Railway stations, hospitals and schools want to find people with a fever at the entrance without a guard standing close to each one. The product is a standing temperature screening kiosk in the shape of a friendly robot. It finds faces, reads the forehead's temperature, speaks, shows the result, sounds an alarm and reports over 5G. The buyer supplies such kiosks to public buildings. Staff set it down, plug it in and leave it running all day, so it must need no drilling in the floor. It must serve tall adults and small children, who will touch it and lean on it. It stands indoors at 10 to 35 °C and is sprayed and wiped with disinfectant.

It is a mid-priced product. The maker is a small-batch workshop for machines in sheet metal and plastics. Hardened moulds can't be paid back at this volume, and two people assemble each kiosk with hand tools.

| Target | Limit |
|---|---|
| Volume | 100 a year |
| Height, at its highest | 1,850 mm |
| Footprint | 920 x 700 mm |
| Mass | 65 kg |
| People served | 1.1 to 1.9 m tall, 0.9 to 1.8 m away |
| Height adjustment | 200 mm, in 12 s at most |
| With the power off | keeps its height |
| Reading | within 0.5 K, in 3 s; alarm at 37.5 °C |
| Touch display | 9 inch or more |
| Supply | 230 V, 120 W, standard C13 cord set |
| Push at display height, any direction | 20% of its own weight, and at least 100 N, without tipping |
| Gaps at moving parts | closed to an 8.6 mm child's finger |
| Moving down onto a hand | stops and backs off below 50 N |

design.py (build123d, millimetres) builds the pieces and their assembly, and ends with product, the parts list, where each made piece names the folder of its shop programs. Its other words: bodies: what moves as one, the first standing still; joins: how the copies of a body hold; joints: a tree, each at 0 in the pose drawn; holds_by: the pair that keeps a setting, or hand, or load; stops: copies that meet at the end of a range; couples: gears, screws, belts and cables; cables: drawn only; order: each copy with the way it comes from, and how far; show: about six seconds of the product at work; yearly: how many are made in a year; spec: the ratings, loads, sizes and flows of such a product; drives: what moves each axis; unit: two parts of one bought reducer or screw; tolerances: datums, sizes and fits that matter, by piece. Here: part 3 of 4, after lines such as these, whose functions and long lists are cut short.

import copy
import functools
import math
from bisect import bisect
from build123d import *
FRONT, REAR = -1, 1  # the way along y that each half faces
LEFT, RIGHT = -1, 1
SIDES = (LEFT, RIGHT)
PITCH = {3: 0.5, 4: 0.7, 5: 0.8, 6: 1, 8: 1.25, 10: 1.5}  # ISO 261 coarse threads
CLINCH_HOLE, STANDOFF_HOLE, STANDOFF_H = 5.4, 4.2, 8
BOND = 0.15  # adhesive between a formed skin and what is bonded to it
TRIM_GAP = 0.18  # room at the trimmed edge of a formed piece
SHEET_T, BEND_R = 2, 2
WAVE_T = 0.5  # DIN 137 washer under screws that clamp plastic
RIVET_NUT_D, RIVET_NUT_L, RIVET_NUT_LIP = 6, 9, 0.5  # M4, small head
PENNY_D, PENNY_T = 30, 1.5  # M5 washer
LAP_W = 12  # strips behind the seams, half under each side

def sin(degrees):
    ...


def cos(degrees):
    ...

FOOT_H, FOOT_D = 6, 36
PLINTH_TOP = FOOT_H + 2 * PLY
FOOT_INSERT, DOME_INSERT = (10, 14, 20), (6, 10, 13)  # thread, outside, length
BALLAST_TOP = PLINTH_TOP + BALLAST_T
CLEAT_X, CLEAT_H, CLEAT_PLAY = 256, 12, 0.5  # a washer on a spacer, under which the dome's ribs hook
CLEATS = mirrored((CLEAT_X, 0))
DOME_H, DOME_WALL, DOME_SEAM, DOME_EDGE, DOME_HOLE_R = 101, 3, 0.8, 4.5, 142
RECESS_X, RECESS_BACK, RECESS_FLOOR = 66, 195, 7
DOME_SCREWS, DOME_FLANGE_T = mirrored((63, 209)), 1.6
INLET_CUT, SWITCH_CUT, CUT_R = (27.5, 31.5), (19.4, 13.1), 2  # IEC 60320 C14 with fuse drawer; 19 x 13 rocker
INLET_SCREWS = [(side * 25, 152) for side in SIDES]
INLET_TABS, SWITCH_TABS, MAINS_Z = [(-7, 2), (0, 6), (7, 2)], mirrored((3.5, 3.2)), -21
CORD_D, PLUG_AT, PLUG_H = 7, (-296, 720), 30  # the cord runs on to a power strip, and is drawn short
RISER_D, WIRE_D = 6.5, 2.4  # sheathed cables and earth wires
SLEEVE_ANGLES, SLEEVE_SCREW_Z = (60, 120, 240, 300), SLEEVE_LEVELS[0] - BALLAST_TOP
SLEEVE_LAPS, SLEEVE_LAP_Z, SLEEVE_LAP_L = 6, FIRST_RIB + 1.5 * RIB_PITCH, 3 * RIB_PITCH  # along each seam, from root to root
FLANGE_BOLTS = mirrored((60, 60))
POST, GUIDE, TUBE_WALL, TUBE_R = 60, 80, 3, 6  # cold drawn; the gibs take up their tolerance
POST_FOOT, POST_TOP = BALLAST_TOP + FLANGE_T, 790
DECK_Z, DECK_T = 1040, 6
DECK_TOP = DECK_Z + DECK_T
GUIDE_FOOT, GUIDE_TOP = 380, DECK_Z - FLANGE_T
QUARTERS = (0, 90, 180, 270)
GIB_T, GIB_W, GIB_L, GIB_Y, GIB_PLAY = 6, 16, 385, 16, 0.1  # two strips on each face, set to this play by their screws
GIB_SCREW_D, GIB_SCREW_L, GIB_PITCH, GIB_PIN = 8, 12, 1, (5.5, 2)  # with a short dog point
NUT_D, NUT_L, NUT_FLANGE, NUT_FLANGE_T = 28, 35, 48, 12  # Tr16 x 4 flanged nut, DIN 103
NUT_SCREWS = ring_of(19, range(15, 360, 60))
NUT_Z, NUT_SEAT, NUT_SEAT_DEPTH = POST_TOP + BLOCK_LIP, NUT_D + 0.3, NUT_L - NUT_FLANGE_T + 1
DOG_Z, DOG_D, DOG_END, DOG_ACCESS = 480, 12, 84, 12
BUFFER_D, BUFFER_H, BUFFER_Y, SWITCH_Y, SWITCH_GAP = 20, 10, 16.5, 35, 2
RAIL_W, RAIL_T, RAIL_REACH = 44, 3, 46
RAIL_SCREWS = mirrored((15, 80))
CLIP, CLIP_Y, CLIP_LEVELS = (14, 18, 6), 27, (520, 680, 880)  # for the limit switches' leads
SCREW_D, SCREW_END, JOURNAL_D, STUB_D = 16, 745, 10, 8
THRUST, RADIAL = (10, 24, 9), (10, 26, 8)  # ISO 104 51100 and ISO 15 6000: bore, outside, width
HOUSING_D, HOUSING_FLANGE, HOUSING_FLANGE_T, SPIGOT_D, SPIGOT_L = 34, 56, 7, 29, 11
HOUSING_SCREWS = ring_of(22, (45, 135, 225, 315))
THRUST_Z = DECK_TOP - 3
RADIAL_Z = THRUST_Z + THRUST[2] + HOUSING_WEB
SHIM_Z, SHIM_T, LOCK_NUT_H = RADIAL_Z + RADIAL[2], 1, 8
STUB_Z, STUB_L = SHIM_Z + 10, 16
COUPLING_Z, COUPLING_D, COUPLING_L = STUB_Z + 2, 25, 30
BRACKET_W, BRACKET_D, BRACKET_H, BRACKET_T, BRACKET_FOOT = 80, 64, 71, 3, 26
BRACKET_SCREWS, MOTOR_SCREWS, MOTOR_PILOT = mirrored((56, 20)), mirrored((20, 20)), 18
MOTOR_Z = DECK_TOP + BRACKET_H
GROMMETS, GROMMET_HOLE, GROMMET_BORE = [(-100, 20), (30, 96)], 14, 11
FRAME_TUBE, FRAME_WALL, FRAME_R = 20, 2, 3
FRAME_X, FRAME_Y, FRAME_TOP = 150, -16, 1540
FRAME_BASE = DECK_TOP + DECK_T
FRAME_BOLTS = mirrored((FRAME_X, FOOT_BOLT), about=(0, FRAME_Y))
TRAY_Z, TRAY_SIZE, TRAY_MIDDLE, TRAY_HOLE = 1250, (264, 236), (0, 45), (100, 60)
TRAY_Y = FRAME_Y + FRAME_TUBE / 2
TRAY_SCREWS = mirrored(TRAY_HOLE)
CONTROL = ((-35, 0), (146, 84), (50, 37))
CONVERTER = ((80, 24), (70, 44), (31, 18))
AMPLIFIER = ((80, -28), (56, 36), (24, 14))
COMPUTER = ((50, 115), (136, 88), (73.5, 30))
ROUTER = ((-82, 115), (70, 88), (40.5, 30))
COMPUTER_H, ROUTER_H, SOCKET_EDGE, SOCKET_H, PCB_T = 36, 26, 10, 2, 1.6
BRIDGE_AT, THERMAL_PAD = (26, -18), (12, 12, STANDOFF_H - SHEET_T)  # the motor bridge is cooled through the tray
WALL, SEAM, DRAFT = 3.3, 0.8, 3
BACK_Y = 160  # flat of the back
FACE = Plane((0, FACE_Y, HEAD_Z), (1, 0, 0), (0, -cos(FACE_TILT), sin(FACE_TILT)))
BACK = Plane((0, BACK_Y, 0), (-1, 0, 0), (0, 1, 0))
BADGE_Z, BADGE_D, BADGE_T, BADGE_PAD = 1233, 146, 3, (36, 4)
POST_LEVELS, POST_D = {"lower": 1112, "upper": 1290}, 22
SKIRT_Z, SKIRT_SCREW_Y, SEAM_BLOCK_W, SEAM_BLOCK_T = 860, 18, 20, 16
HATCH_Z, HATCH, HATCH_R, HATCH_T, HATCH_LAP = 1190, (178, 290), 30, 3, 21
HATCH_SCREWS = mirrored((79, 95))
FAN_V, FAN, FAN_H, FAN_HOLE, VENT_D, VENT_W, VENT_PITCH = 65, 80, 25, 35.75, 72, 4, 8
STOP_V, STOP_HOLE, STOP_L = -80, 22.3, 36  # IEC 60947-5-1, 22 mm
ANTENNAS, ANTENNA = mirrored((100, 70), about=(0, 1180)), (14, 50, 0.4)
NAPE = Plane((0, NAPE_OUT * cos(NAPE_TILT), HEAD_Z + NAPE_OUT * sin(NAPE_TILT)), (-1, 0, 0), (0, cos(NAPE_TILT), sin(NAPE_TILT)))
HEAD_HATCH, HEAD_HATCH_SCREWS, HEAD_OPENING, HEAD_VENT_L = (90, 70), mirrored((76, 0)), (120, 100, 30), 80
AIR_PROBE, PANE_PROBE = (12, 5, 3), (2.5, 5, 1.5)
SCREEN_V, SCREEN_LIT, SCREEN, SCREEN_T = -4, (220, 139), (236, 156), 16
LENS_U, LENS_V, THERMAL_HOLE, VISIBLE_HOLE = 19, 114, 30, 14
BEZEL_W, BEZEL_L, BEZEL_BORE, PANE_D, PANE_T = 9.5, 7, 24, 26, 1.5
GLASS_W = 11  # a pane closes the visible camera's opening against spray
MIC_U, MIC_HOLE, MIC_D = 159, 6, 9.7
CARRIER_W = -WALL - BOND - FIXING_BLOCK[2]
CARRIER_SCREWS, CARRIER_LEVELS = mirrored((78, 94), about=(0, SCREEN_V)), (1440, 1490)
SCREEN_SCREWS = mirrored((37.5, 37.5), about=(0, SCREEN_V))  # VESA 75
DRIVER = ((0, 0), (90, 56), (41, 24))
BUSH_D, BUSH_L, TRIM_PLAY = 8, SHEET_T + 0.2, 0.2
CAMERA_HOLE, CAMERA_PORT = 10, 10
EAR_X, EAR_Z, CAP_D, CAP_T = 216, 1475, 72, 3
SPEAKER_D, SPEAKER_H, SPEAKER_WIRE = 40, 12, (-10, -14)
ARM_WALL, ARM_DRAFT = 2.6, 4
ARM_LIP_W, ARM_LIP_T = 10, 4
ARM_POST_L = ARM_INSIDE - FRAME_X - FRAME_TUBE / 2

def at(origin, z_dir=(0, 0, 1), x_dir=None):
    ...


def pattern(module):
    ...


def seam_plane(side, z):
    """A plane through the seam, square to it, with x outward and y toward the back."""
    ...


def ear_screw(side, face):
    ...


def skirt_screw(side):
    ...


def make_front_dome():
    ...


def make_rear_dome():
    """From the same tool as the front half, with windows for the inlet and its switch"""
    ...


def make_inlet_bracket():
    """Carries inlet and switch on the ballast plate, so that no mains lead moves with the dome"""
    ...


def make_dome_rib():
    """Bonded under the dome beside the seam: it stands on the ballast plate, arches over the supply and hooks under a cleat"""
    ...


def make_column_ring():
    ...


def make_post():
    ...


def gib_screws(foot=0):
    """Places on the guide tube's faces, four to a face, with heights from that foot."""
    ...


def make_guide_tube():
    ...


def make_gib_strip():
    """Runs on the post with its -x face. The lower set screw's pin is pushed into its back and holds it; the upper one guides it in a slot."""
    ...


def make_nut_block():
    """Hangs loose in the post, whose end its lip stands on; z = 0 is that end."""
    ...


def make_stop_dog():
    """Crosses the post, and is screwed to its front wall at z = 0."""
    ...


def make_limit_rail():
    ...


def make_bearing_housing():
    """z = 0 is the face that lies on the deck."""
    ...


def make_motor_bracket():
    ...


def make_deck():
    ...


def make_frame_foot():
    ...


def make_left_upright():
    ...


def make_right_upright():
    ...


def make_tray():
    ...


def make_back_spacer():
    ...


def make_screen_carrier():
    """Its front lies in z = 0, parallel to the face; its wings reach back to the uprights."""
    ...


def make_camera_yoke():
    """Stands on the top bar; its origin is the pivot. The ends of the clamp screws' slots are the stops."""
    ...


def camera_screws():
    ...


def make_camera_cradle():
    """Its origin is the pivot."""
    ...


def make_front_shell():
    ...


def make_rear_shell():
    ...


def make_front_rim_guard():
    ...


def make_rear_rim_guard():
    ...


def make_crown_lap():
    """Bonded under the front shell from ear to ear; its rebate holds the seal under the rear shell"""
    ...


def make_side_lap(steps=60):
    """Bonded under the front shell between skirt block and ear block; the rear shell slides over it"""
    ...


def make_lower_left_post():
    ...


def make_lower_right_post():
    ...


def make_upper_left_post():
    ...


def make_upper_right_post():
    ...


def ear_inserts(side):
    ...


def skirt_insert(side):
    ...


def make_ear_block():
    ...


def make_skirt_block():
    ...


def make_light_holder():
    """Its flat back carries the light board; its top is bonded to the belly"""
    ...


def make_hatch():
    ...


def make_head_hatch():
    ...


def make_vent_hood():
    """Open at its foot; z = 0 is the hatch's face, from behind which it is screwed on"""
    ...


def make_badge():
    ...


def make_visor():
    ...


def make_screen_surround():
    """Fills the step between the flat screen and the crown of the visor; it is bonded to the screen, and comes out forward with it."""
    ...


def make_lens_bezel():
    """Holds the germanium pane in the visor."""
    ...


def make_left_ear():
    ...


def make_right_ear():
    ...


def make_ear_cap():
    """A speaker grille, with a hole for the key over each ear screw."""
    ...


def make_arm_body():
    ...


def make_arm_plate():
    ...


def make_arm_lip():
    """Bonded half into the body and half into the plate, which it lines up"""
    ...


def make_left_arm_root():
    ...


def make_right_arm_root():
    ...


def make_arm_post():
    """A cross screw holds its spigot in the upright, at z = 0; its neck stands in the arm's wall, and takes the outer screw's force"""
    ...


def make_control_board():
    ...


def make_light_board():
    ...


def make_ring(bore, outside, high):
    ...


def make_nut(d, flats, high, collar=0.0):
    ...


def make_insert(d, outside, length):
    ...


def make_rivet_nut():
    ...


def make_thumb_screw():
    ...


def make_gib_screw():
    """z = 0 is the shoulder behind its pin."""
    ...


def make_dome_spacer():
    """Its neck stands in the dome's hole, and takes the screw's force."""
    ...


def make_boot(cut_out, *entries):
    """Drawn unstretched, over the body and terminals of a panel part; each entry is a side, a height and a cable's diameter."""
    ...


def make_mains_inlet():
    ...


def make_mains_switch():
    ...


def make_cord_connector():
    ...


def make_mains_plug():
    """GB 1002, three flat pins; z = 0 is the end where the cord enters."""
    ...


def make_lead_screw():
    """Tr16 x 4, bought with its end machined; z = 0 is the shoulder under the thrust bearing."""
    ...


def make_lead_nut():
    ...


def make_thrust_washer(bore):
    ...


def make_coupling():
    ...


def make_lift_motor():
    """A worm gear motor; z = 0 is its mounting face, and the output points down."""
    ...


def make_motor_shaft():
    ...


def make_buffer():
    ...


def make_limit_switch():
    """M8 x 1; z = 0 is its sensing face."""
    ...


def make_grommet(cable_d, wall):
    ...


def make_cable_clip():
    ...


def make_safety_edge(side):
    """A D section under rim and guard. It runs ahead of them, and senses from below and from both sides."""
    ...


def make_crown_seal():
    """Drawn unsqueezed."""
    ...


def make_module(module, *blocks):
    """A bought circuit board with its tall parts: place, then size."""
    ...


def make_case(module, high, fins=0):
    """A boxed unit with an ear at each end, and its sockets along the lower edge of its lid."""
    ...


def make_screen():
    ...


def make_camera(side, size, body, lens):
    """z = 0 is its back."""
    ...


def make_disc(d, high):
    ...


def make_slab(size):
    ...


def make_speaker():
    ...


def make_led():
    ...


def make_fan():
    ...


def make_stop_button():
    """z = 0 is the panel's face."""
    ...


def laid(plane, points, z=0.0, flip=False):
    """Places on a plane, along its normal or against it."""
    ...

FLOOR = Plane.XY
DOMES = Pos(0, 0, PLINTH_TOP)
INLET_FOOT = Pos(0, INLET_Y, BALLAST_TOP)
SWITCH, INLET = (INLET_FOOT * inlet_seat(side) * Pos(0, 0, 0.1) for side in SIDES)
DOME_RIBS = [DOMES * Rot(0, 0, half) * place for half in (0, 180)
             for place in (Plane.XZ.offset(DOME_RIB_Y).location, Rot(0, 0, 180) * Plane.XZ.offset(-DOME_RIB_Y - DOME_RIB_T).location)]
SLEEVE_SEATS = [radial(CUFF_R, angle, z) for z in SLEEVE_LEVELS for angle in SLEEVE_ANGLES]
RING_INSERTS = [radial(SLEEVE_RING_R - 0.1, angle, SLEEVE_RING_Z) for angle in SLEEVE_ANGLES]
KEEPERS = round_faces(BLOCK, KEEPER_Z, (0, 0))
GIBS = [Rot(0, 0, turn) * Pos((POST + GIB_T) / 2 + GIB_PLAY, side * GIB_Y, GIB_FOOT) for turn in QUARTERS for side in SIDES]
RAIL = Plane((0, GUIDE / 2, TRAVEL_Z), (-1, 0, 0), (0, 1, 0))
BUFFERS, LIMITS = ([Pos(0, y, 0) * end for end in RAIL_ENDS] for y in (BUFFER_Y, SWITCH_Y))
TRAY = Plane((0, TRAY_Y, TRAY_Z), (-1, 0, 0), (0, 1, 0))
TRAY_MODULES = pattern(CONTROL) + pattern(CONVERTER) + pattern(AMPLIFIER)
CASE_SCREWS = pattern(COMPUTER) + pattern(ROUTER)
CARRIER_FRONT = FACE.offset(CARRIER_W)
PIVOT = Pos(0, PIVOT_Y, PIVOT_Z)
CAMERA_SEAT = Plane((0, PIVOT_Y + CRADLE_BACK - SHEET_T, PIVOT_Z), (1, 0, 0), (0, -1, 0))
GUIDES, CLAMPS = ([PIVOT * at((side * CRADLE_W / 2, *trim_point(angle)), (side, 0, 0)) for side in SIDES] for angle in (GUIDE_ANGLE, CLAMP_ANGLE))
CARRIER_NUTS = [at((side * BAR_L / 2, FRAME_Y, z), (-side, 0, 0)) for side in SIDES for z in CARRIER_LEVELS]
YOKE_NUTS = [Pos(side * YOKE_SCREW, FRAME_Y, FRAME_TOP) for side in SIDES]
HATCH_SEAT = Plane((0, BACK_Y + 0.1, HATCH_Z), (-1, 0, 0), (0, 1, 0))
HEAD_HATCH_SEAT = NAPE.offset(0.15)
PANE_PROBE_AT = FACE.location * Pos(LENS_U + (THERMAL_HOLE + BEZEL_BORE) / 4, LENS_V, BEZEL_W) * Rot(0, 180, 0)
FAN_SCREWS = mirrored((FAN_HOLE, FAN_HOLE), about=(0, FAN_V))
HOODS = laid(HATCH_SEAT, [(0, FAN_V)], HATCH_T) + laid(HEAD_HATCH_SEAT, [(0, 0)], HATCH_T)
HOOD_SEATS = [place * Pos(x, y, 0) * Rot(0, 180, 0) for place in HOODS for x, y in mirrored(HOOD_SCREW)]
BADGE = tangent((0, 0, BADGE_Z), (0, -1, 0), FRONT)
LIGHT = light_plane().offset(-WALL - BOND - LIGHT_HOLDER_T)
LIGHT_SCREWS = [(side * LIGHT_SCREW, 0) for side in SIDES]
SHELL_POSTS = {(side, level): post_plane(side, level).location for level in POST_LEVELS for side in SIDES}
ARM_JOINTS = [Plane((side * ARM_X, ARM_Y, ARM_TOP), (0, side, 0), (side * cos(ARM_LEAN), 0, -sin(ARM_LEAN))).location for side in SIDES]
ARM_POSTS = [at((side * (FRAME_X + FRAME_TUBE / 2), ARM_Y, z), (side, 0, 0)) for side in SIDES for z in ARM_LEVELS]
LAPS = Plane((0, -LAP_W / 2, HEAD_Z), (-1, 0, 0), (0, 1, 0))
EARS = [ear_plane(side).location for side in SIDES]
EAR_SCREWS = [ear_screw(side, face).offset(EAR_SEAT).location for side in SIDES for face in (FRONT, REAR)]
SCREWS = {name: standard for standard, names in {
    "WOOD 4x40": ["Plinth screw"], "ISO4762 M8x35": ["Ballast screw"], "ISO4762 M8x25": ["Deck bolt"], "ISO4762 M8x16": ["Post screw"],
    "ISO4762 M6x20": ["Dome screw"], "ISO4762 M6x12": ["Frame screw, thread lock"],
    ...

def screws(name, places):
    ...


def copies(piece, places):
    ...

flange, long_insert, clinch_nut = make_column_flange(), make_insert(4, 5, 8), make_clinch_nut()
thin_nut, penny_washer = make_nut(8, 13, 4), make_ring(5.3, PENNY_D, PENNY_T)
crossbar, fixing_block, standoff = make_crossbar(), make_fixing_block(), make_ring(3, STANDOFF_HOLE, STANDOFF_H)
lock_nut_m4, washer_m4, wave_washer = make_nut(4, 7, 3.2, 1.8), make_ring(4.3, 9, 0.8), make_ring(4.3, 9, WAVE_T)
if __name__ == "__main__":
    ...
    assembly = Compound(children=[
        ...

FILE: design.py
        *copies(make_ring(5.3, 10, CLEAT_H), laid(FLOOR, CLEATS, BALLAST_TOP)),  # Cleat spacer
        *copies(penny_washer, laid(FLOOR, CLEATS, BALLAST_TOP + CLEAT_H)),  # Cleat washer
        *screws("Cleat screw, thread lock", laid(FLOOR, CLEATS, BALLAST_TOP + CLEAT_H + PENNY_T)),  # Cleat screw, thread lock
        *copies(make_dome_spacer(), laid(FLOOR, DOME_SCREWS, PLINTH_TOP)),  # Dome spacer
        DOMES * make_front_dome(),  # Front dome-1
        DOMES * Rot(0, 0, 180) * make_rear_dome(),  # Rear dome-1
        *copies(make_dome_rib(), DOME_RIBS),  # Dome rib
        *screws("Dome screw", laid(FLOOR, DOME_SCREWS, PLINTH_TOP + RECESS_FLOOR + DOME_FLANGE_T)),  # Dome screw
        Pos(0, 0, PLINTH_TOP + DOME_H) * make_column_ring(),  # Column ring-1
        INLET_FOOT * make_inlet_bracket(),  # Inlet bracket-1
        *screws("Inlet bracket screw, thread lock", laid(FLOOR, INLET_SCREWS, BALLAST_TOP + SHEET_T)),  # Inlet bracket screw, thread lock
        INLET * make_mains_inlet(),  # Mains inlet-1
        SWITCH * make_mains_switch(),  # Mains switch-1
        INLET * make_boot(INLET_CUT, (LEFT, INLET_TABS[1][1], WIRE_D), (RIGHT, INLET_TABS[2][1], RISER_D)),  # Inlet boot-1
        SWITCH * make_boot(SWITCH_CUT, (LEFT, 0, RISER_D), (RIGHT, 0, RISER_D)),  # Switch boot-1
        INLET * Pos(0, 4, 2) * make_cord_connector(),  # Cord connector-1
        at((*PLUG_AT, PLUG_H / 2), (0, 1, 0), (-1, 0, 0)) * make_mains_plug(),  # Mains plug-1

        *copies(flange, [Pos(0, 0, BALLAST_TOP), Pos(0, 0, GUIDE_TOP)]),  # Column flange
        Pos(0, 0, POST_FOOT) * make_post(),  # Post-1
        *screws("Post screw", laid(FLOOR, FLANGE_BOLTS, POST_FOOT)),  # Post screw
        Pos(0, 0, POST_TOP) * make_nut_block(),  # Nut block-1
        *screws("Keeper screw, thread lock", KEEPERS),  # Keeper screw, thread lock
        Pos(0, 0, NUT_Z) * make_lead_nut(),  # Lead nut-1
        *screws("Lead nut screw, thread lock", laid(FLOOR, NUT_SCREWS, NUT_Z + NUT_FLANGE_T)),  # Lead nut screw, thread lock
        at((0, TUBE_WALL - POST / 2, DOG_Z), (0, 1, 0)) * make_stop_dog(),  # Stop dog-1
        *screws("Dog screw, thread lock", [at((0, -POST / 2, DOG_Z), (0, -1, 0))]),  # Dog screw, thread lock
        Pos(0, 0, GUIDE_FOOT) * make_guide_tube(),  # Guide tube-1
        *copies(make_gib_strip(), GIBS),  # Gib strip
        *copies(make_gib_screw(), [place * Pos(0, 0, (POST - GUIDE) / 2 + GIB_PLAY + GIB_T) for place in gib_screws()]),  # Gib screw
        *copies(thin_nut, gib_screws()),  # Gib lock nut
        RAIL.location * make_limit_rail(),  # Limit rail-1
        *screws("Rail screw, thread lock", laid(RAIL, RAIL_SCREWS, RAIL_T)),  # Rail screw, thread lock
        *copies(make_cable_clip(), [at((GUIDE / 2, CLIP_Y, z), (1, 0, 0)) for z in CLIP_LEVELS]),  # Cable clip
        *copies(make_buffer(), BUFFERS),  # Buffer
        *[place * at((0, 0, -RAIL_T), (0, 0, -1)) * make_nut(6, 10, 5.2, 1.8) for place in BUFFERS],  # Buffer nut
        *copies(make_limit_switch(), [place * Pos(0, 0, BUFFER_H - SWITCH_GAP) for place in LIMITS]),  # Limit switch
        *copies(thin_nut, [place * Pos(0, 0, z) for place in LIMITS for z in (0, -RAIL_T - 4)]),  # Switch nut

        Pos(0, 0, THRUST_Z) * make_lead_screw(),  # Lead screw-1
        Pos(0, 0, THRUST_Z) * make_thrust_washer(THRUST[0]),  # Thrust bearing shaft washer-1
        Pos(0, 0, THRUST_Z + THRUST[2] / 2) * make_thrust_washer(THRUST[0] + 1),  # Thrust bearing housing washer-1
        Pos(0, 0, DECK_TOP) * make_bearing_housing(),  # Bearing housing-1
        *screws("Housing screw, thread lock", laid(FLOOR, HOUSING_SCREWS, DECK_TOP + HOUSING_FLANGE_T)),  # Housing screw, thread lock
        Pos(0, 0, RADIAL_Z) * make_ring(RADIAL[0], 15.1, RADIAL[2]),  # Bearing inner ring-1
        Pos(0, 0, RADIAL_Z) * make_ring(15.1, RADIAL[1], RADIAL[2]),  # Bearing outer ring-1
        Pos(0, 0, SHIM_Z) * make_ring(JOURNAL_D + 0.1, 14, SHIM_T),  # Shim-1
        Pos(0, 0, SHIM_Z + SHIM_T) * make_nut(JOURNAL_D, 16, LOCK_NUT_H - 2, 2),  # Bearing lock nut-1
        Pos(0, 0, COUPLING_Z) * make_coupling(),  # Coupling-1
        Pos(0, 0, DECK_TOP) * make_motor_bracket(),  # Motor bracket-1
        *screws("Motor bracket screw, thread lock", laid(FLOOR, BRACKET_SCREWS, DECK_TOP + BRACKET_T)),  # Motor bracket screw, thread lock
        Pos(0, 0, MOTOR_Z) * make_lift_motor(),  # Lift motor-1
        Pos(0, 0, MOTOR_Z) * make_motor_shaft(),  # Motor shaft-1
        *screws("Motor screw, thread lock", laid(FLOOR, MOTOR_SCREWS, MOTOR_Z - BRACKET_T, True)),  # Motor screw, thread lock

        Pos(0, 0, DECK_Z) * make_deck(),  # Deck-1
        *screws("Deck bolt", laid(FLOOR, FLANGE_BOLTS, DECK_TOP)),  # Deck bolt
        *copies(make_nut(8, 13, 6.8, 2.4), laid(FLOOR, FLANGE_BOLTS, GUIDE_TOP, True)),  # Deck nut
        Pos(*GROMMETS[0], DECK_Z) * make_grommet(RISER_D, DECK_T),  # Deck strain relief-1
        Pos(*GROMMETS[1], DECK_Z) * make_grommet(GROMMET_BORE, DECK_T),  # Grommet-1
        *copies(make_frame_foot(), [Pos(side * FRAME_X, FRAME_Y, DECK_TOP) for side in SIDES]),  # Frame foot
        Pos(LEFT * FRAME_X, FRAME_Y, FRAME_BASE) * make_left_upright(),  # Left upright-1
        Pos(RIGHT * FRAME_X, FRAME_Y, FRAME_BASE) * make_right_upright(),  # Right upright-1
        *[Pos(0, FRAME_Y, TRAY_Z + way * TRAY_HOLE[1]) * Rot(-90, 0, 0) * crossbar for way in (-1, 1)],  # Crossbar
        Pos(0, FRAME_Y, FRAME_TOP - FRAME_TUBE / 2) * crossbar,  # Crossbar-3
        *copies(make_rivet_nut(), CARRIER_NUTS + YOKE_NUTS),  # Rivet nut
        *screws("Frame screw, thread lock", laid(FLOOR, FRAME_BOLTS, FRAME_BASE)),  # Frame screw, thread lock

        TRAY.location * make_tray(),  # Tray-1
        *copies(standoff, laid(TRAY, TRAY_MODULES)),  # Tray standoff
        *copies(make_slab(THERMAL_PAD), laid(TRAY, [(CONTROL[0][0] + BRIDGE_AT[0], CONTROL[0][1] + BRIDGE_AT[1])], SHEET_T)),  # Thermal pad
        *copies(make_control_board(), laid(TRAY, CONTROL[:1], STANDOFF_H)),  # Control board
        *copies(make_module(CONVERTER, ((0, 0), (40, 38, 18)), ((-28, 0), (9, 16, 12)), ((28, 0), (9, 24, 12))), laid(TRAY, CONVERTER[:1], STANDOFF_H)),  # Converter
        *copies(make_module(AMPLIFIER, ((0, 3), (26, 20, 14)), ((0, -13), (34, 7, 10)), ((22, 2), (7, 10, 8))), laid(TRAY, AMPLIFIER[:1], STANDOFF_H)),  # Amplifier
        *screws("Board screw", laid(TRAY, TRAY_MODULES, STANDOFF_H + PCB_T)),  # Board screw
        *copies(make_case(COMPUTER, COMPUTER_H, 15), laid(TRAY, COMPUTER[:1], SHEET_T)),  # Computer
        *copies(make_case(ROUTER, ROUTER_H), laid(TRAY, ROUTER[:1], SHEET_T)),  # Router
        *copies(clinch_nut, laid(TRAY, CASE_SCREWS, 0, True)),  # Tray nut
        *screws("Case screw", laid(TRAY, CASE_SCREWS, 2 * SHEET_T)),  # Case screw
        *copies(make_back_spacer(), laid(TRAY, TRAY_SCREWS, SHEET_T)),  # Back spacer
        *screws("Tray screw", laid(TRAY, TRAY_SCREWS, -FRAME_WALL, True)),  # Tray screw

        CARRIER_FRONT.location * make_screen_carrier(),  # Screen carrier-1

        *screws("Carrier screw, thread lock", [place * Pos(0, 0, RIVET_NUT_LIP + SHEET_T) for place in CARRIER_NUTS]),  # Carrier screw, thread lock
        *copies(make_screen(), laid(CARRIER_FRONT, [(0, SCREEN_V)])),  # Screen
        *screws("Screen screw", laid(CARRIER_FRONT, SCREEN_SCREWS, -SHEET_T, True)),  # Screen screw
        *copies(standoff, laid(CARRIER_FRONT, pattern(DRIVER), 0, True)),  # Driver standoff
        *copies(make_module(DRIVER, ((0, 0), (18, 18, 4)), ((0, 22), (60, 10, 8)), ((0, -23), (32, 6, 4))), laid(CARRIER_FRONT, DRIVER[:1], -STANDOFF_H, True)),  # Display driver
        *screws("Driver screw", laid(CARRIER_FRONT, pattern(DRIVER), -STANDOFF_H - PCB_T, True)),  # Driver screw
        PIVOT * make_camera_yoke(),  # Camera yoke-1
        *screws("Yoke screw, thread lock", [place * Pos(0, 0, RIVET_NUT_LIP + SHEET_T) for place in YOKE_NUTS]),  # Yoke screw, thread lock
        PIVOT * make_camera_cradle(),  # Camera cradle-1
        *[place * at((0, 0, -SHEET_T), (0, 0, -1)) * clinch_nut for place in GUIDES + CLAMPS],  # Cradle nut
        *copies(make_ring(4.2, BUSH_D, BUSH_L), GUIDES),  # Guide bush
        *screws("Guide screw, thread lock", [place * Pos(0, 0, BUSH_L) for place in GUIDES]),  # Guide screw, thread lock
        *copies(washer_m4, [place * Pos(0, 0, SHEET_T) for place in CLAMPS]),  # Cradle washer
        *copies(make_thumb_screw(), [place * Pos(0, 0, SHEET_T + 0.8) for place in CLAMPS]),  # Camera clamp screw
        *copies(make_camera(RIGHT, 28, 22, 16), laid(CAMERA_SEAT, [(LENS_U, 0)])),  # Thermal camera
        *copies(make_camera(LEFT, 38, 11, 14), laid(CAMERA_SEAT, [(-LENS_U, 0)])),  # Visible camera
        *screws("Camera screw", laid(CAMERA_SEAT, camera_screws(), -SHEET_T, True)),  # Camera screw

        make_front_shell(),  # Front shell-1
        make_front_rim_guard(),  # Front rim guard-1
        make_safety_edge(FRONT),  # Front safety edge-1
        LAPS.location * make_crown_lap(),  # Crown lap-1
        LAPS.offset(LAP_W / 2).location * make_crown_seal(),  # Crown seal-1
        *copies(make_side_lap(), [Rot(0, 0, turn) * LAPS.location for turn in (0, 180)]),  # Side lap
        SHELL_POSTS[LEFT, "lower"] * make_lower_left_post(),  # Lower left post-1
        SHELL_POSTS[RIGHT, "lower"] * make_lower_right_post(),  # Lower right post-1
        SHELL_POSTS[LEFT, "upper"] * make_upper_left_post(),  # Upper left post-1
        SHELL_POSTS[RIGHT, "upper"] * make_upper_right_post(),  # Upper right post-1
        *[place * Rot(0, 180, 0) * long_insert for place in SHELL_POSTS.values()],  # Post insert
        *screws("Chest screw", [place * at((0, 0, -FRAME_WALL), (0, 0, -1)) for place in SHELL_POSTS.values()]),  # Chest screw
        *copies(fixing_block, laid(CARRIER_FRONT, CARRIER_SCREWS)),  # Fixing block
        *copies(fixing_block, laid(BACK, [(u, v + HATCH_Z) for u, v in HATCH_SCREWS], CARRIER_W) + laid(NAPE, HEAD_HATCH_SCREWS, CARRIER_W)),  # Fixing block
        *copies(long_insert, laid(CARRIER_FRONT, CARRIER_SCREWS, 0, True)),  # Block insert
        *copies(long_insert, laid(BACK, [(u, v + HATCH_Z) for u, v in HATCH_SCREWS], -WALL - BOND - 0.3) + laid(NAPE, HEAD_HATCH_SCREWS, -WALL - BOND - 0.3)),  # Block insert
        *screws("Face screw", laid(CARRIER_FRONT, CARRIER_SCREWS, -SHEET_T, True)),  # Face screw
        *copies(make_ear_block(), [seam_plane(side, EAR_Z).location for side in SIDES]),  # Ear block
        *copies(make_skirt_block(), [seam_plane(side, SKIRT_Z).location for side in SIDES]),  # Skirt block
        *copies(long_insert, [place for side in SIDES for place in (*ear_inserts(side), skirt_insert(side))]),  # Seam insert
        FACE.offset(TRIM_GAP).location * make_visor(),  # Visor-1
        CARRIER_FRONT.offset(SCREEN_T + BOND).location * make_screen_surround(),  # Screen surround-1
        *copies(make_lens_bezel(), laid(FACE, [(LENS_U, LENS_V)], BEZEL_W)),  # Lens bezel
        *copies(make_disc(PANE_D, PANE_T), laid(FACE, [(LENS_U, LENS_V)], BEZEL_W + BEZEL_L - PANE_T - 0.5)),  # Germanium window
        *copies(make_disc(VISIBLE_HOLE, PANE_T), laid(FACE, [(-LENS_U, LENS_V)], GLASS_W)),  # Camera window
        PANE_PROBE_AT * make_slab(PANE_PROBE),  # Pane probe-1
        *copies(make_disc(MIC_D, 5), laid(FACE, [(MIC_U, 0)], -5)),  # Microphone
        BADGE.offset(BOND).location * make_slab((BADGE_PAD[0], BADGE_PAD[0], BADGE_PAD[1])),  # Badge pad-1
        BADGE.offset(BOND + BADGE_PAD[1]).location * make_badge(),  # Badge-1
        LIGHT.location * make_light_holder(),  # Light holder-1
        *copies(make_insert(3, 4, 4), laid(LIGHT, LIGHT_SCREWS, 0, True)),  # Light insert
        LIGHT.location * Rot(0, 180, 0) * make_light_board(),  # Light board-1
        *screws("Light screw", laid(LIGHT, LIGHT_SCREWS, -PCB_T, True)),  # Light screw
        LIGHT.offset(1.5).location * make_led(),  # Belly light-1

        make_left_arm_root(),  # Left arm root-1
        make_right_arm_root(),  # Right arm root-1
        *copies(make_arm_body(), [place * Rot(0, 180, 0) for place in ARM_JOINTS]),  # Arm body
        *copies(make_arm_plate(), [place * Pos(0, 0, TRIM_GAP) for place in ARM_JOINTS]),  # Arm plate
        *copies(make_arm_post(), ARM_POSTS),  # Arm post
        *copies(make_arm_lip(), [place * Pos(0, 0, (TRIM_GAP - ARM_LIP_T) / 2) for place in ARM_JOINTS]),  # Arm lip
        *copies(penny_washer, [place * Pos(0, 0, ARM_POST_L + ARM_WALL) for place in ARM_POSTS]),  # Arm washer
        *screws("Arm body screw, nylon patch", [place * Pos(0, 0, ARM_POST_L + ARM_WALL + PENNY_T) for place in ARM_POSTS]),  # Arm body screw, nylon patch
        *screws("Arm screw, thread lock", [place * at((FRAME_TUBE / 2, 0, -FRAME_TUBE / 2), (1, 0, 0)) for place in ARM_POSTS]),  # Arm screw, thread lock

        make_rear_shell(),  # Rear shell-1
        make_rear_rim_guard(),  # Rear rim guard-1
        make_safety_edge(REAR),  # Rear safety edge-1
        *copies(wave_washer, laid(TRAY, TRAY_SCREWS, BACK_Y - TRAY_Y)),  # Back wave washer
        *screws("Back screw", laid(TRAY, TRAY_SCREWS, BACK_Y - TRAY_Y + WAVE_T)),  # Back screw
        *copies(wave_washer, [skirt_screw(side).location for side in SIDES]),  # Skirt wave washer
        *screws("Skirt screw", [skirt_screw(side).offset(WAVE_T).location for side in SIDES]),  # Skirt screw
        *copies(make_slab(ANTENNA), laid(BACK, ANTENNAS, -WALL - BOND, True)),  # Antenna
        EARS[0] * make_left_ear(),  # Left ear-1
        EARS[1] * make_right_ear(),  # Right ear-1
        *screws("Ear screw", EAR_SCREWS),  # Ear screw
        *copies(make_speaker(), [place * Pos(0, 0, -SPEAKER_H - 1) for place in EARS]),  # Speaker
        *copies(make_ear_cap(), EARS),  # Ear cap
        HATCH_SEAT.location * make_hatch(),  # Hatch-1
        *screws("Hatch screw", laid(HATCH_SEAT, HATCH_SCREWS, HATCH_T)),  # Hatch screw
        *copies(make_fan(), laid(HATCH_SEAT, [(0, FAN_V)], 0, True)),  # Fan
        *screws("Fan screw", laid(HATCH_SEAT, FAN_SCREWS, HATCH_T)),  # Fan screw
        *copies(lock_nut_m4, laid(HATCH_SEAT, FAN_SCREWS, -FAN_H, True)),  # Fan nut
        *copies(make_stop_button(), laid(HATCH_SEAT, [(0, STOP_V)], HATCH_T)),  # Stop button
        *copies(make_ring(22, 28, 5), laid(HATCH_SEAT, [(0, STOP_V)], 0, True)),  # Stop button nut
        HEAD_HATCH_SEAT.location * make_head_hatch(),  # Head hatch-1
        *screws("Hatch screw", laid(HEAD_HATCH_SEAT, HEAD_HATCH_SCREWS, HATCH_T)),  # Hatch screw
        *copies(make_slab(AIR_PROBE), laid(HEAD_HATCH_SEAT, [(0, 0)], 0, True)),  # Air probe
        *copies(make_vent_hood(), HOODS),  # Vent hood
        *copies(long_insert, HOOD_SEATS),  # Hood insert
        *screws("Hood screw", [place * Pos(0, 0, HATCH_T) for place in HOOD_SEATS]),  # Hood screw
    ])


# ---------------------------------------------------------------- product

def each(name, count, first=1):
    return [f"{name}-{k}" for k in range(first, first + count)]


def one(*names):
    return [f"{name}-1" for name in names]


def made(material, finish, *names):
    return {name: {"folder": name.lower().replace(" ", "_"), "material": material, "finish": finish} for name in names}


def bought(what, grams, finish="black plastic", material="ABS", threads=()):
    return {"bought": what, "grams": grams, "finish": finish, "material": material, **({"threads": list(threads)} if threads else {})}


def thread(male, d, z0, z1, pitch=None, x=0, y=0):
    return {"male": male, "d": d, "pitch": pitch or PITCH[d], "from": [x, y, z0], "to": [x, y, z1]}


def wood_insert(d, outside, length):
    return bought(f"screw-in insert for wood M{d} x {length}", length / 2.5, "zinc steel", "steel",
                  [thread(True, outside, 0, -length, -outside / 5), thread(False, d, 0, -length)])


def put(names, way=(0, 0, 1), travel=40):
    return {"put": names, "from": [round(v, 4) for v in way], "travel": travel}


def group(name, first, *steps):
    return {"group": name, "steps": [{"put": first}, *steps]}


def along(names, places, travel=30):
    """One step for each copy, along the axis of its place."""
    return [put([name], Plane(place).z_dir, travel) for name, place in zip(names, places)]


def pairs(firsts, seconds, how):
    """Each of the first list with its share of the second."""
    return [[first, seconds[k * len(seconds) // len(firsts)], how] for k, first in enumerate(firsts)]


WHITE, BLUE, BLACK, GREY = "#ecebea paint", "#1747a8 paint", "#0a0a0e plastic", "#4a4d52 paint"
UP, DOWN, AHEAD, BEHIND = (0, 0, 1), (0, 0, -1), (0, -1, 0), (0, 1, 0)
OUTWARD = [(side, 0, 0) for side in SIDES]
POSTS = [f"{level.capitalize()} {side} post" for level in POST_LEVELS for side in ("left", "right")]
ARM_ROOTS = ["Left arm root", "Right arm root"]
UPRIGHTS, EARTH = ["Left upright", "Right upright"], "#8fb52a"
SCREW_SET = "lead screw set Tr16x4, machined end, with flanged acetal nut"
GEAR_MOTOR = "worm gear motor 24 V 60 W 3000 rpm, 10:1, with two-channel Hall encoder and suppression capacitors"
THRUST_BEARING = "thrust ball bearing 51100"

PIECES = {
    **made("plywood", BLUE, "Plinth top", "Plinth rim"),
    **made("mild steel S235", GREY, "Ballast plate", "Column flange", "Post", "Guide tube", "Deck", "Frame foot", "Crossbar", "Limit rail", *UPRIGHTS),
    **made("mild steel S235", "zinc steel", "Sleeve bracket", "Inlet bracket", "Motor bracket"),
    **made("steel C45", "zinc steel", "Stop dog"),
    **made("aluminium 6061-T6", "aluminium", "Nut block", "Bearing housing", "Back spacer", "Arm post"),
    **made("aluminium 6061-T6", "#2a2b28 anodised aluminium", "Lens bezel"),
    **made("aluminium 5052-H32", "aluminium", "Tray", "Screen carrier", "Camera yoke", "Camera cradle"),
    **made("acetal (POM)", "white plastic", "Gib strip", "Sleeve ring"),
    **made("ABS V0", WHITE, "Front dome", "Rear dome", "Sleeve half", "Front shell", "Rear shell", "Hatch", "Head hatch"),
    **made("ABS V0", "white plastic", "Dome rib", "Sleeve lap", "Crown lap", "Side lap"),
    **made("ABS", WHITE, "Arm body", "Left ear", "Right ear", "Vent hood"),
    **made("ABS", "white plastic", "Arm lip", "Fixing block", "Ear block", "Skirt block", "Light holder", *POSTS),
    **made("ABS", BLUE, "Arm plate"),
    **made("PETG", "#16161a plastic", "Screen surround"),
    **made("PETG", WHITE, *ARM_ROOTS),
    **made("PETG", "white plastic", "Front rim guard", "Rear rim guard"),
    **made("acrylic", BLACK, "Visor"),
    **made("acrylic", "#101c3c plastic", "Ear cap"),
    **made("acrylic", "#c4dbe8 plastic", "Badge"),
    **made("rubber", "#55534c rubber", "Column ring"),
    **made("FR4", "green plastic", "Control board", "Light board"),
    **{name: {"bought": standard} for name, standard in SCREWS.items()},
    **{name: {"bought": standard} for standard, names in {
        "INSERT M4x8": ["Ring insert", "Post insert", "Block insert", "Seam insert", "Hood insert"], "INSERT M3x4": ["Light insert"],
        "CLINCH M4": ["Sleeve nut", "Cradle nut", "Tray nut"], "STANDOFF M3x8": ["Tray standoff", "Driver standoff"], "ISO7089 M4": ["Cradle washer"],
        "DIN137 M4": ["Sleeve wave washer", "Back wave washer", "Skirt wave washer"],
        "ISO10511 M4": ["Fan nut"], "ISO7040 M6": ["Buffer nut"], "ISO7040 M8": ["Deck nut"], "ISO4035 M8x1": ["Switch nut", "Gib lock nut"],
        "BEARING 6000": ["Bearing inner ring", "Bearing outer ring"]}.items() for name in names},
    "Dome screw": {"bought": SCREWS["Dome screw"], "finish": "zinc steel"},
    "Belly light": {"bought": "LED 5", "finish": "#6a4bff plastic"},
    "Foot insert": wood_insert(*FOOT_INSERT),
    "Dome insert": wood_insert(*DOME_INSERT),
    "Levelling foot": bought("levelling foot M10, 36 mm rubber pad", 40, "black rubber", "steel", [thread(True, 10, FOOT_H, FOOT_H + 18)]),
    "Ballast washer": bought("large washer ISO 7093 M8", 6, "zinc steel", "steel"),
    "Dome spacer": bought("flanged compression limiter 6.4 x 8 x 7, flange 14 x 1.6", 2.5, "zinc steel", "steel"),
    "Cleat spacer": bought("spacer 5.3 x 10 x 12", 5, "zinc steel", "steel"),
    "Power supply": bought("potted IP67 power supply 230 V to 24 V 200 W, current limited, with sheathed leads", 850, "aluminium", "aluminium"),
    "Earth terminal": bought("toothed ring terminal M4 for the earth wires", 1, "tin", "copper"),
    "Mains inlet": bought("snap-in mains inlet IEC 60320 C14 with fuse T3.15 A 250 V", 18, material="PA6 V0"),
    "Mains switch": bought("snap-in double-pole rocker switch 250 V 6 A", 7, material="PA6 V0"),
    "Inlet boot": bought("flame-retardant insulating boot for a C14 inlet, side entry", 6, "black rubber", "silicone"),
    "Switch boot": bought("flame-retardant insulating boot for a 19 x 13 rocker switch, side entry", 3, "black rubber", "silicone"),
    "Cord connector": bought("mains cord 3 x 0.75 mm2 with IEC 60320 C13 connector", 40, "white plastic", "PVC"),
    "Mains plug": bought("moulded mains plug GB 1002, 250 V 10 A", 30, "white plastic", "PVC"),
    "Gib screw": bought("dog point set screw M8x1 x 12", 3, "blackened steel", "steel", [thread(True, GIB_SCREW_D, 0, GIB_SCREW_L - GIB_PIN[1], GIB_PITCH)]),
    "Lead screw": bought(SCREW_SET, 400, "steel", "steel", [thread(True, 10, SHIM_Z - THRUST_Z, STUB_Z - THRUST_Z, 0.75)]),
    "Lead nut": bought(SCREW_SET, 38, "white plastic", "acetal (POM)"),
    "Thrust bearing shaft washer": bought(THRUST_BEARING, 10, "steel", "steel"),
    "Thrust bearing housing washer": bought(THRUST_BEARING, 10, "steel", "steel"),
    "Shim": bought("shim ring 10 x 14 x 1", 0.5, "steel", "steel"),
    "Bearing lock nut": bought("self-locking bearing nut M10x0.75", 8, "blackened steel", "steel", [thread(False, 10, 0, LOCK_NUT_H, 0.75)]),
    "Coupling": bought("jaw coupling 25 x 30 with clamp hubs, bores 8 and 8, 5 N m", 35, "aluminium", "aluminium"),
    "Lift motor": bought(GEAR_MOTOR, 1150, "zinc steel", "steel", [thread(False, 5, 0, 12, x=x, y=y) for x, y in MOTOR_SCREWS]),
    "Motor shaft": bought(GEAR_MOTOR, 50, "steel", "steel"),
    "Buffer": bought("rubber buffer 20 x 10 with M6 stud", 9, "black rubber", "rubber", [thread(True, 6, 0, -12)]),
    "Limit switch": bought("inductive limit switch M8, 24 V PNP, normally closed, 4 mm range", 14, "nickel", "brass", [thread(True, 8, 0, -30, 1)]),
    "Grommet": bought("snap-in cable grommet 11 x 14 for 6 mm plate", 0.8, material="PA6"),
    "Deck strain relief": bought("snap-in strain relief bush for 6.5 mm cable and 6 mm plate", 1.5, material="PA6"),
    "Riser clip": bought("lined P-clip for 6.5 mm cable, M4", 3, "zinc steel", "steel"),
    "Cable clip": bought("self-adhesive cable clip 14 x 18", 1, "white plastic", "PA6"),
    "Rivet nut": bought("knurled blind rivet nut M4, small head", 1.2, "zinc steel", "steel", [thread(False, 4, RIVET_NUT_LIP, -RIVET_NUT_L)]),
    "Guide bush": bought("spacer bush 4.2 x 8 x 2.2", 0.7, "brass", "brass"),
    "Camera clamp screw": bought("knurled thumb screw DIN 464 M4x8", 8, "zinc steel", "steel", [thread(True, 4, 0, -8)]),
    **{name: bought("penny washer 5.3 x 30 x 1.5", 8, "zinc steel", "steel") for name in ("Arm washer", "Cleat washer")},
    **{f"{half} safety edge": bought("self-adhesive miniature safety edge, D section 10 x 7 that senses all round at 20 N, 470 long, with 8k2 end resistor", 30, "white rubber", "rubber") for half in ("Front", "Rear")},
    "Crown seal": bought("self-adhesive closed-cell EPDM foam strip 6 x 4, 520 long", 2, "light grey rubber", "foam"),
    "Converter": bought("DC converter module 24 V to 12 V 5 A", 70, "#1c5a35 plastic", "FR4"),
    "Thermal pad": bought("self-adhesive silicone thermal pad 12 x 12 x 6, 6 W/mK", 2.5, "#8a93a0 rubber", "silicone"),
    "Amplifier": bought("class D amplifier module 12 V, 2 x 3 W", 25, "#1c3f7a plastic", "FR4"),
    "Display driver": bought("HDMI to LVDS display driver module 12 V", 40, "#1c5a35 plastic", "FR4"),
    "Computer": bought("fanless computer, six cores, 4 GB, 12 V 15 W, four USB ports, with a USB to 5 V TTL serial lead", 480, "dark grey paint", "aluminium"),
    "Router": bought("5G router 12 V 8 W with four antenna sockets", 230, "#2d3f58 paint", "aluminium"),
    "Antenna": bought("self-adhesive 5G film antenna", 2, material="PET"),
    "Screen": bought("10.1 inch LCD touch screen 1280 x 800, projected capacitive with USB controller, open frame, 12 V 5 W", 520, "#2f74c4 plastic", "glass",
                     [thread(False, 4, 0, 8, x=u, y=v - SCREEN_V) for u, v in SCREEN_SCREWS]),
    "Thermal camera": bought("radiometric thermal camera core 160 x 120 with reference shutter, 0.3 K from 30 to 45 C, 15 Hz, USB 5 V", 45, "black paint", "aluminium",
                             [thread(False, 3, 0, 6, x=k * CAMERA_HOLE, y=k * CAMERA_HOLE) for k in (-1, 1)]),
    "Visible camera": bought("camera module 1920 x 1080, 38 x 38, M12 lens, USB 5 V", 30,
                             threads=[thread(False, 3, 0, 6, x=k * CAMERA_HOLE, y=-k * CAMERA_HOLE) for k in (-1, 1)]),
    "Germanium window": bought("germanium window 26 x 1.5, coated for 8 to 14 um", 4, "#33352f plastic", "glass"),
    "Camera window": bought("glass window 14 x 1.5, anti-reflection coated", 0.6, "clear", "glass"),
    "Pane probe": bought("NTC temperature sensor 10k, 0.1 K, on leads", 0.2),
    "Air probe": bought("self-adhesive NTC air temperature sensor 10k, 0.1 K, on leads", 0.5),
    "Microphone": bought("electret microphone 9.7 mm", 1),
    "Speaker": bought("speaker 40 mm, 4 ohm 3 W", 25),
    "Badge pad": bought("double-sided foam tape pad 36 x 36 x 4", 1, "white plastic", "foam"),
    "Fan": bought("fan 80 x 25, 24 V 2 W", 80, material="PBT-GF30"),
    "Stop button": bought("latching emergency stop button 22 mm, one break contact", 35, "#c8201c plastic", "PA6", [thread(True, 22, 0, -16, 1)]),
    "Stop button nut": bought("ring nut M22x1", 1.5, material="PA6", threads=[thread(False, 22, 0, 5, 1)]),
}
PIECES["Guide tube"]["threads"] = [{"male": False, "d": GIB_SCREW_D, "pitch": GIB_PITCH, "from": [round(v, 2) for v in place.position],
                                    "to": [round(v, 2) for v in (place * Pos(0, 0, -TUBE_WALL)).position]} for place in gib_screws(GUIDE_FOOT)]

CAMERAS = [*one("Camera cradle", "Thermal camera", "Visible camera"), *each("Cradle nut", 4), *each("Camera screw", 4),
           *(part for name in ("Guide bush", "Guide screw, thread lock", "Cradle washer", "Camera clamp screw") for part in each(name, 2))]
SPINDLE = one("Lead screw", "Thrust bearing shaft washer", "Bearing inner ring", "Shim", "Bearing lock nut", "Coupling", "Motor shaft")
LIFTED = {"Guide tube": 1, "Gib strip": 8, "Gib screw": 16, "Gib lock nut": 16, "Limit rail": 1, "Rail screw, thread lock": 4, "Cable clip": 3, "Buffer": 2, "Buffer nut": 2, "Limit switch": 2,
          "Switch nut": 4, "Thrust bearing housing washer": 1, "Bearing housing": 1, "Housing screw, thread lock": 4, "Bearing outer ring": 1, "Motor bracket": 1,
          "Motor bracket screw, thread lock": 4, "Lift motor": 1, "Motor screw, thread lock": 4, "Deck": 1, "Deck bolt": 4, "Deck nut": 4, "Grommet": 1, "Deck strain relief": 1, "Frame foot": 2, **dict.fromkeys(UPRIGHTS, 1), "Rivet nut": 6,
          "Crossbar": 3, "Frame screw, thread lock": 4, "Tray": 1, "Tray standoff": 12, "Thermal pad": 1, "Control board": 1, "Converter": 1, "Amplifier": 1, "Board screw": 12, "Computer": 1,
          "Router": 1, "Tray nut": 8, "Case screw": 8, "Back spacer": 4, "Tray screw": 4, "Screen carrier": 1, "Carrier screw, thread lock": 4, "Screen": 1, "Screen screw": 4,
          "Driver standoff": 4, "Display driver": 1, "Driver screw": 4, "Camera yoke": 1, "Yoke screw, thread lock": 2, "Front shell": 1, **dict.fromkeys(POSTS, 1),
          "Post insert": 4, "Chest screw": 4, "Fixing block": 10, "Block insert": 10, "Face screw": 4, "Ear block": 2, "Skirt block": 2, "Seam insert": 6, "Visor": 1,
          "Screen surround": 1, "Lens bezel": 1, "Germanium window": 1, "Camera window": 1, "Pane probe": 1, "Microphone": 1, "Badge pad": 1, "Badge": 1, "Light holder": 1, "Light insert": 2,
          "Light board": 1, "Light screw": 2, "Belly light": 1, "Arm body": 2, "Arm plate": 2, "Arm post": 6, "Arm washer": 6, "Arm lip": 2, "Arm body screw, nylon patch": 6, "Arm screw, thread lock": 6, "Rear shell": 1,
          "Back screw": 4, "Skirt screw": 2, "Back wave washer": 4, "Skirt wave washer": 2, "Antenna": 4, "Left ear": 1, "Right ear": 1, "Ear screw": 4, "Speaker": 2, "Ear cap": 2, "Hatch": 1, "Hatch screw": 6,
          "Fan": 1, "Fan screw": 4, "Fan nut": 4, "Stop button": 1, "Stop button nut": 1, "Head hatch": 1, "Vent hood": 2, "Hood insert": 4, "Hood screw": 4, "Air probe": 1, "Front safety edge": 1, "Rear safety edge": 1,
          "Front rim guard": 1, "Rear rim guard": 1, "Crown lap": 1, "Crown seal": 1, "Side lap": 2, **dict.fromkeys(ARM_ROOTS, 1)}

JOINS = [
    # MIG fillet welds
    ["Post-1", "Column flange-1", "weld"], ["Column flange-2", "Guide tube-1", "weld"], *pairs(one(*UPRIGHTS), each("Frame foot", 2), "weld"),
    *([bar, leg, "weld"] for bar in each("Crossbar", 3) for leg in one(*UPRIGHTS)),
    # pads, clips, antennas, safety edges, the seal and the air probe are self-adhesive; wood glue on plywood, and methacrylate on bare faces for the rest
    ["Plinth rim-1", "Plinth top-1", "glue"],
    *([f"{half} {a}-1", f"{half} {b}-1", "glue"] for half in ("Front", "Rear") for a, b in (("rim guard", "shell"), ("safety edge", "rim guard"), ("safety edge", "shell"))),
    *pairs(["Crown lap-1", *each("Side lap", 2)], ["Front shell-1"], "glue"), ["Crown seal-1", "Crown lap-1", "glue"],
    *pairs(each("Sleeve lap", 2 * SLEEVE_LAPS), each("Sleeve half", 2), "glue"), *pairs(each("Cable clip", 3), ["Guide tube-1"], "glue"),
    *pairs(one(*POSTS, *ARM_ROOTS, "Visor", "Microphone", "Badge pad", "Light holder") + each("Fixing block", 4) + each("Ear block", 2) + each("Skirt block", 2), ["Front shell-1"], "glue"),
    *pairs(each("Fixing block", 6, 5) + each("Antenna", 4), ["Rear shell-1"], "glue"), *pairs(each("Dome rib", 4), one("Front dome", "Rear dome"), "glue"),
    ["Screen surround-1", "Screen-1", "glue"], ["Pane probe-1", "Lens bezel-1", "glue"], ["Air probe-1", "Head hatch-1", "glue"],
    ["Thermal pad-1", "Tray-1", "glue"], ["Badge-1", "Badge pad-1", "glue"], *pairs(one("Lens bezel", "Camera window"), ["Visor-1"], "glue"), ["Germanium window-1", "Lens bezel-1", "glue"],
    *pairs(each("Arm lip", 2), each("Arm body", 2), "glue"), *pairs(each("Arm plate", 2), each("Arm lip", 2), "glue"),
    *pairs(each("Ear cap", 2), one("Left ear", "Right ear"), "glue"),
    *pairs(each("Speaker", 2), one("Left ear", "Right ear"), "glue"),
    # the ring lies loose round the sleeve, so either dome half comes off alone
    *(["Column ring-1", half, "rests"] for half in one("Front dome", "Rear dome")),
    # the torso's weight keeps the nut block on the post
    ["Nut block-1", "Post-1", "rests"],
    # rivet nuts are upset behind the wall, and drawn as they go in
    *pairs(each("Rivet nut", 4), one(*UPRIGHTS), "crimp"), *pairs(each("Rivet nut", 2, 5), ["Crossbar-3"], "crimp"),
    # nuts and standoffs are clinched, and the knurled inserts melted in
    *pairs(each("Sleeve nut", 4), each("Sleeve bracket", 4), "press"), *pairs(each("Cradle nut", 4), ["Camera cradle-1"], "press"),
    *pairs(each("Tray standoff", 12), ["Tray-1"], "press"), *pairs(each("Driver standoff", 4), ["Screen carrier-1"], "press"),
    *pairs(each("Tray nut", 8), ["Tray-1"], "press"), *pairs(each("Post insert", 4), one(*POSTS), "press"),
    *pairs(each("Ring insert", 4), ["Sleeve ring-1"], "press"), *pairs(each("Block insert", 10), each("Fixing block", 10), "press"), *pairs(each("Light insert", 2), ["Light holder-1"], "press"),
    *pairs(each("Seam insert", 6), [f"{block} block-{k}" for k in (1, 2) for block in ("Ear", "Ear", "Skirt")], "press"),
    ["Bearing outer ring-1", "Bearing housing-1", "press"], *pairs(each("Hood insert", 4), each("Vent hood", 2), "press"),
    # these are push fits: the lock nut holds the rings on the journal, and the inlet's pins hold the connector
    *pairs(one("Thrust bearing shaft washer", "Bearing inner ring"), ["Lead screw-1"], "press"), ["Cord connector-1", "Mains inlet-1", "press"],
    # each gib is fast on its lower screw's pin and slides on the upper one, and the boots are stretched on
    *pairs(each("Gib screw", 16)[::2], each("Gib strip", 8), "press"), *pairs(one("Inlet boot", "Switch boot"), one("Mains inlet", "Mains switch"), "press"),
    ["Coupling-1", "Lead screw-1", "clamp"], ["Coupling-1", "Motor shaft-1", "clamp"],
    *pairs(one("Mains inlet", "Mains switch"), ["Inlet bracket-1"], "snap"), *pairs(one("Grommet", "Deck strain relief"), ["Deck-1"], "snap"),
    ["Belly light-1", "Light board-1", "solder"],
]

ORDER = [
    group("plinth", ["Plinth top-1"], put(["Plinth rim-1"], DOWN), put(each("Plinth screw", 6), DOWN, 45), put(each("Foot insert", 8), DOWN),
          put(each("Levelling foot", 8), DOWN), put(each("Dome insert", 4)), put(["Ballast plate-1"]), put(each("Ballast washer", 4), DOWN), put(each("Ballast screw", 4), DOWN, 70)),
    {"put": ["@plinth"]},
    group("post", ["Column flange-1"], put(["Post-1"])), put(["@post"]), put(each("Post screw", 4)),
    put(["Nut block-1"], UP, 60), *along(each("Keeper screw, thread lock", 4), KEEPERS),
    put(one("Lead nut", "Lead screw"), UP, 70), put(each("Lead nut screw, thread lock", 6)),
    group("sleeve ring", ["Sleeve ring-1"], *along(each("Ring insert", 4), RING_INSERTS)),
    # the gib screws are set to the post once the guide is over it, and locked
    group("guide", ["Column flange-2"], put(["Guide tube-1"], DOWN), put(["@sleeve ring"], DOWN, 460), put(["Limit rail-1"], BEHIND), put(each("Rail screw, thread lock", 4), BEHIND),
          put(each("Gib strip", 8), DOWN, 420), *(put(each("Gib screw", 4, 4 * k + 1), (cos(turn), sin(turn), 0)) for k, turn in enumerate(QUARTERS))),
    put(["@guide"], UP, 730), *(put(each("Gib lock nut", 4, 4 * k + 1), (cos(turn), sin(turn), 0), 20) for k, turn in enumerate(QUARTERS)),
    *(step for k, (inward, outward_) in enumerate(((UP, DOWN), (DOWN, UP)), 1) for step in (
        put([f"Buffer-{k}"], inward, 20), put([f"Buffer nut-{k}"], outward_, 20), put([f"Limit switch-{k}"], outward_, 20),
        put([f"Switch nut-{2 * k - 1}"], inward, 20), put([f"Switch nut-{2 * k}"], outward_))),
    put(["Stop dog-1"], BEHIND, 125), put(["Dog screw, thread lock-1"], AHEAD), put(each("Cable clip", 3), (1, 0, 0)),
    put(["Power supply-1"]), put(each("Supply screw, thread lock", 4)), put(each("Earth terminal", 3)), put(each("Earth screw", 3)),
    put(["Riser clip-1"]), put(["Clip screw, thread lock-1"]),
    # the mains side is wired and tested in the open, before any cover goes on
    group("inlet", ["Inlet bracket-1"], *along(one("Mains inlet", "Mains switch"), (INLET, SWITCH)), put(one("Inlet boot", "Switch boot"), -Plane(INLET).z_dir)),
    put(["@inlet"], UP, 60), put(each("Inlet bracket screw, thread lock", 2)),
    *(step for k, angle in enumerate(SLEEVE_ANGLES, 1) for step in (
        group(f"sleeve bracket {k}", [f"Sleeve bracket-{k}"], put([f"Sleeve nut-{k}"], (-cos(angle), -sin(angle), 0), 10)), put([f"@sleeve bracket {k}"]))),
    put(each("Sleeve bracket screw, thread lock", 4)),
    *(step for k, face in enumerate((FRONT, REAR)) for step in (
        group(f"sleeve half {k + 1}", [f"Sleeve half-{k + 1}"], put(each("Sleeve lap", SLEEVE_LAPS, k * SLEEVE_LAPS + 1), (0, -face, 0))), put([f"@sleeve half {k + 1}"], (0, face, 0), 260))),
    *along(each("Sleeve wave washer", 8), SLEEVE_SEATS), *along(each("Sleeve screw", 8), SLEEVE_SEATS),
    put(each("Cleat spacer", 2)), put(each("Cleat washer", 2)), put(each("Cleat screw, thread lock", 2)),
    group("front dome", ["Front dome-1"], put(each("Dome rib", 2), BEHIND)),
    group("rear dome", ["Rear dome-1"], put(each("Dome rib", 2, 3), AHEAD)),
    # each half is lowered beside the sleeve, and pushed home under the cleats
    *({"put": [f"@{half} dome"], "path": [[0, 16 * face, 0], [0, 0, 75], [0, 260 * face, 0]]} for half, face in (("front", FRONT), ("rear", REAR))),
    put(each("Dome spacer", 4)), put(each("Dome screw", 4)), put(["Column ring-1"], UP, 960),
    group("deck", ["Deck-1"], put(one("Grommet", "Deck strain relief")), put(["Earth terminal-4"]), put(["Earth screw-4"])),
    put(["@deck"], UP, 70),
    put(one("Thrust bearing shaft washer", "Thrust bearing housing washer"), UP, 60), put(["Bearing housing-1"], UP, 60), put(each("Housing screw, thread lock", 4)),
    put(each("Deck bolt", 4)), put(each("Deck nut", 4), DOWN),
    put(one("Bearing inner ring", "Bearing outer ring")), put(["Shim-1"]), put(["Bearing lock nut-1"]), put(["Coupling-1"]),
    group("motor", ["Motor bracket-1"], put(one("Lift motor", "Motor shaft")), put(each("Motor screw, thread lock", 4), DOWN, 20)), put(["@motor"], UP, 70),
    put(each("Motor bracket screw, thread lock", 4)),
    group("frame", ["Frame foot-1"], put(["Left upright-1"]), put(each("Crossbar", 3), (1, 0, 0)), put(["Right upright-1"], (1, 0, 0)), put(["Frame foot-2"], DOWN),
          *along(each("Rivet nut", 6), CARRIER_NUTS + YOKE_NUTS)),
    {"put": ["@frame"], "path": [[0, 0, 2], [0, -200, 0]]}, put(each("Frame screw, thread lock", 4)), put(each("Tray screw", 4), AHEAD),
    *(group(f"block {k}", [f"Fixing block-{k}"], put([f"Block insert-{k}"], way)) for k, way in enumerate([-FACE.z_dir] * 4 + [BEHIND] * 4 + [NAPE.z_dir] * 2, 1)),
    group("carrier", ["Screen carrier-1"], put(each("Driver standoff", 4), FACE.z_dir), put(["Display driver-1"], -FACE.z_dir), put(each("Driver screw", 4), -FACE.z_dir),
          *(put([f"@block {k}"], FACE.z_dir) for k in range(1, 5)), put(each("Face screw", 4), -FACE.z_dir)),
    put(["@carrier"], AHEAD, 60), *(put(each("Carrier screw, thread lock", 2, first), way) for first, way in zip((1, 3), OUTWARD[::-1])),
    group("cameras", ["Camera cradle-1"], *(put([f"Cradle nut-{k}", f"Cradle nut-{k + 2}"], way, 10) for k, way in enumerate(OUTWARD[::-1], 1)),
          put(one("Thermal camera", "Visible camera"), AHEAD), put(each("Camera screw", 4), BEHIND)),
    group("camera head", ["Camera yoke-1"], put(["@cameras"], UP, 70), *(step for k, way in enumerate(OUTWARD, 1) for step in (
        put([f"Guide bush-{k}", f"Cradle washer-{k}"], way), put([f"Guide screw, thread lock-{k}", f"Camera clamp screw-{k}"], way)))),
    put(["@camera head"], UP, 70), put(each("Yoke screw, thread lock", 2)),
    *(group(name.lower(), one(name), put([f"Post insert-{k}"], BEHIND)) for k, name in enumerate(POSTS, 1)),
    *(step for k, side in enumerate(SIDES, 1) for step in (
        group(f"ear block {k}", [f"Ear block-{k}"], put(each("Seam insert", 2, 3 * k - 2), ear_screw(side, FRONT).z_dir)),
        group(f"skirt block {k}", [f"Skirt block-{k}"], put([f"Seam insert-{3 * k}"], skirt_screw(side).z_dir)))),
    group("light board", ["Light board-1"], put(["Belly light-1"], LIGHT.z_dir)),
    group("light", ["Light holder-1"], put(each("Light insert", 2), -LIGHT.z_dir), put(["@light board"], -LIGHT.z_dir), put(each("Light screw", 2), -LIGHT.z_dir)),
    group("visor", ["Visor-1"], put(one("Lens bezel", "Camera window"), FACE.z_dir), put(["Germanium window-1"], FACE.z_dir), put(["Pane probe-1"], -FACE.z_dir)),
    group("front", ["Front shell-1"], *(put([f"@{block} block {k}"], way) for block in ("ear", "skirt") for k, way in enumerate(OUTWARD[::-1], 1)),
          put(["Crown lap-1", *each("Side lap", 2)], BEHIND), put(["Crown seal-1"], BEHIND), put(["Front rim guard-1"], BEHIND, 160), put(["Front safety edge-1"], DOWN),
          *(put(one(name), way) for name, way in zip(ARM_ROOTS, OUTWARD)), put(["@light"], -LIGHT.z_dir), put(["Microphone-1"], -FACE.z_dir), put(["Badge pad-1"], BADGE.z_dir), put(["Badge-1"], BADGE.z_dir)),
    # the frame is the bonding jig: posts and face blocks are screwed to it before the shell is bonded on them, held by the rear shell fitted dry
    *(put([f"@{name.lower()}"], AHEAD) for name in POSTS), put(each("Chest screw", 4), BEHIND), {"put": ["@front"], "path": [[0, -30, 3], [0, -300, 0]]},
    # the screen goes in from the front, and its surround lines up the visor
    group("screen", ["Screen-1"], put(["Screen surround-1"], FACE.z_dir)), put(["@screen"], FACE.z_dir), put(each("Screen screw", 4), -FACE.z_dir), put(["@visor"], FACE.z_dir),
    # an arm comes off whole, with its posts, once the three cross screws are out
    *(step for k, way in enumerate(OUTWARD, 1) for step in (
        put(each("Arm post", 3, 3 * k - 2), way, 70), put(each("Arm screw, thread lock", 3, 3 * k - 2), BEHIND), put([f"Arm body-{k}"], way),
        *(put(each(name, 3, 3 * k - 2), way) for name in ("Arm washer", "Arm body screw, nylon patch")), put([f"Arm lip-{k}"], way), put([f"Arm plate-{k}"], way))),
    group("tray", ["Tray-1"], put(each("Tray standoff", 12) + each("Tray nut", 8), AHEAD), put(one("Computer", "Router"), BEHIND), put(each("Case screw", 8), BEHIND),
          put(["Thermal pad-1"], BEHIND), put(one("Control board", "Converter", "Amplifier"), BEHIND), put(each("Board screw", 12), BEHIND)),
    put(["@tray"], BEHIND, 150), put(each("Back spacer", 4), BEHIND),
    group("back", ["Rear shell-1"], *(put([f"@block {k}"], AHEAD if k < 9 else -NAPE.z_dir) for k in range(5, 11)),
          put(each("Antenna", 4), AHEAD), put(["Rear rim guard-1"], AHEAD, 160), put(["Rear safety edge-1"], DOWN)),
    put(["@back"], BEHIND, 320), put(each("Back wave washer", 4), BEHIND), put(each("Back screw", 4), BEHIND),
    *(step for name in ("Skirt wave washer", "Skirt screw") for step in along(each(name, 2), [skirt_screw(side).location for side in SIDES])),
    *(step for k, (name, way) in enumerate(zip(("Left ear", "Right ear"), OUTWARD), 1) for step in (
        put(one(name), way), put(each("Ear screw", 2, 2 * k - 1), ear_screw(way[0], FRONT).z_dir, 50), put([f"Speaker-{k}"], way), put([f"Ear cap-{k}"], way))),

    *(group(f"hood {k}", [f"Vent hood-{k}"], put(each("Hood insert", 2, 2 * k - 1), way)) for k, way in enumerate((AHEAD, -NAPE.z_dir), 1)),
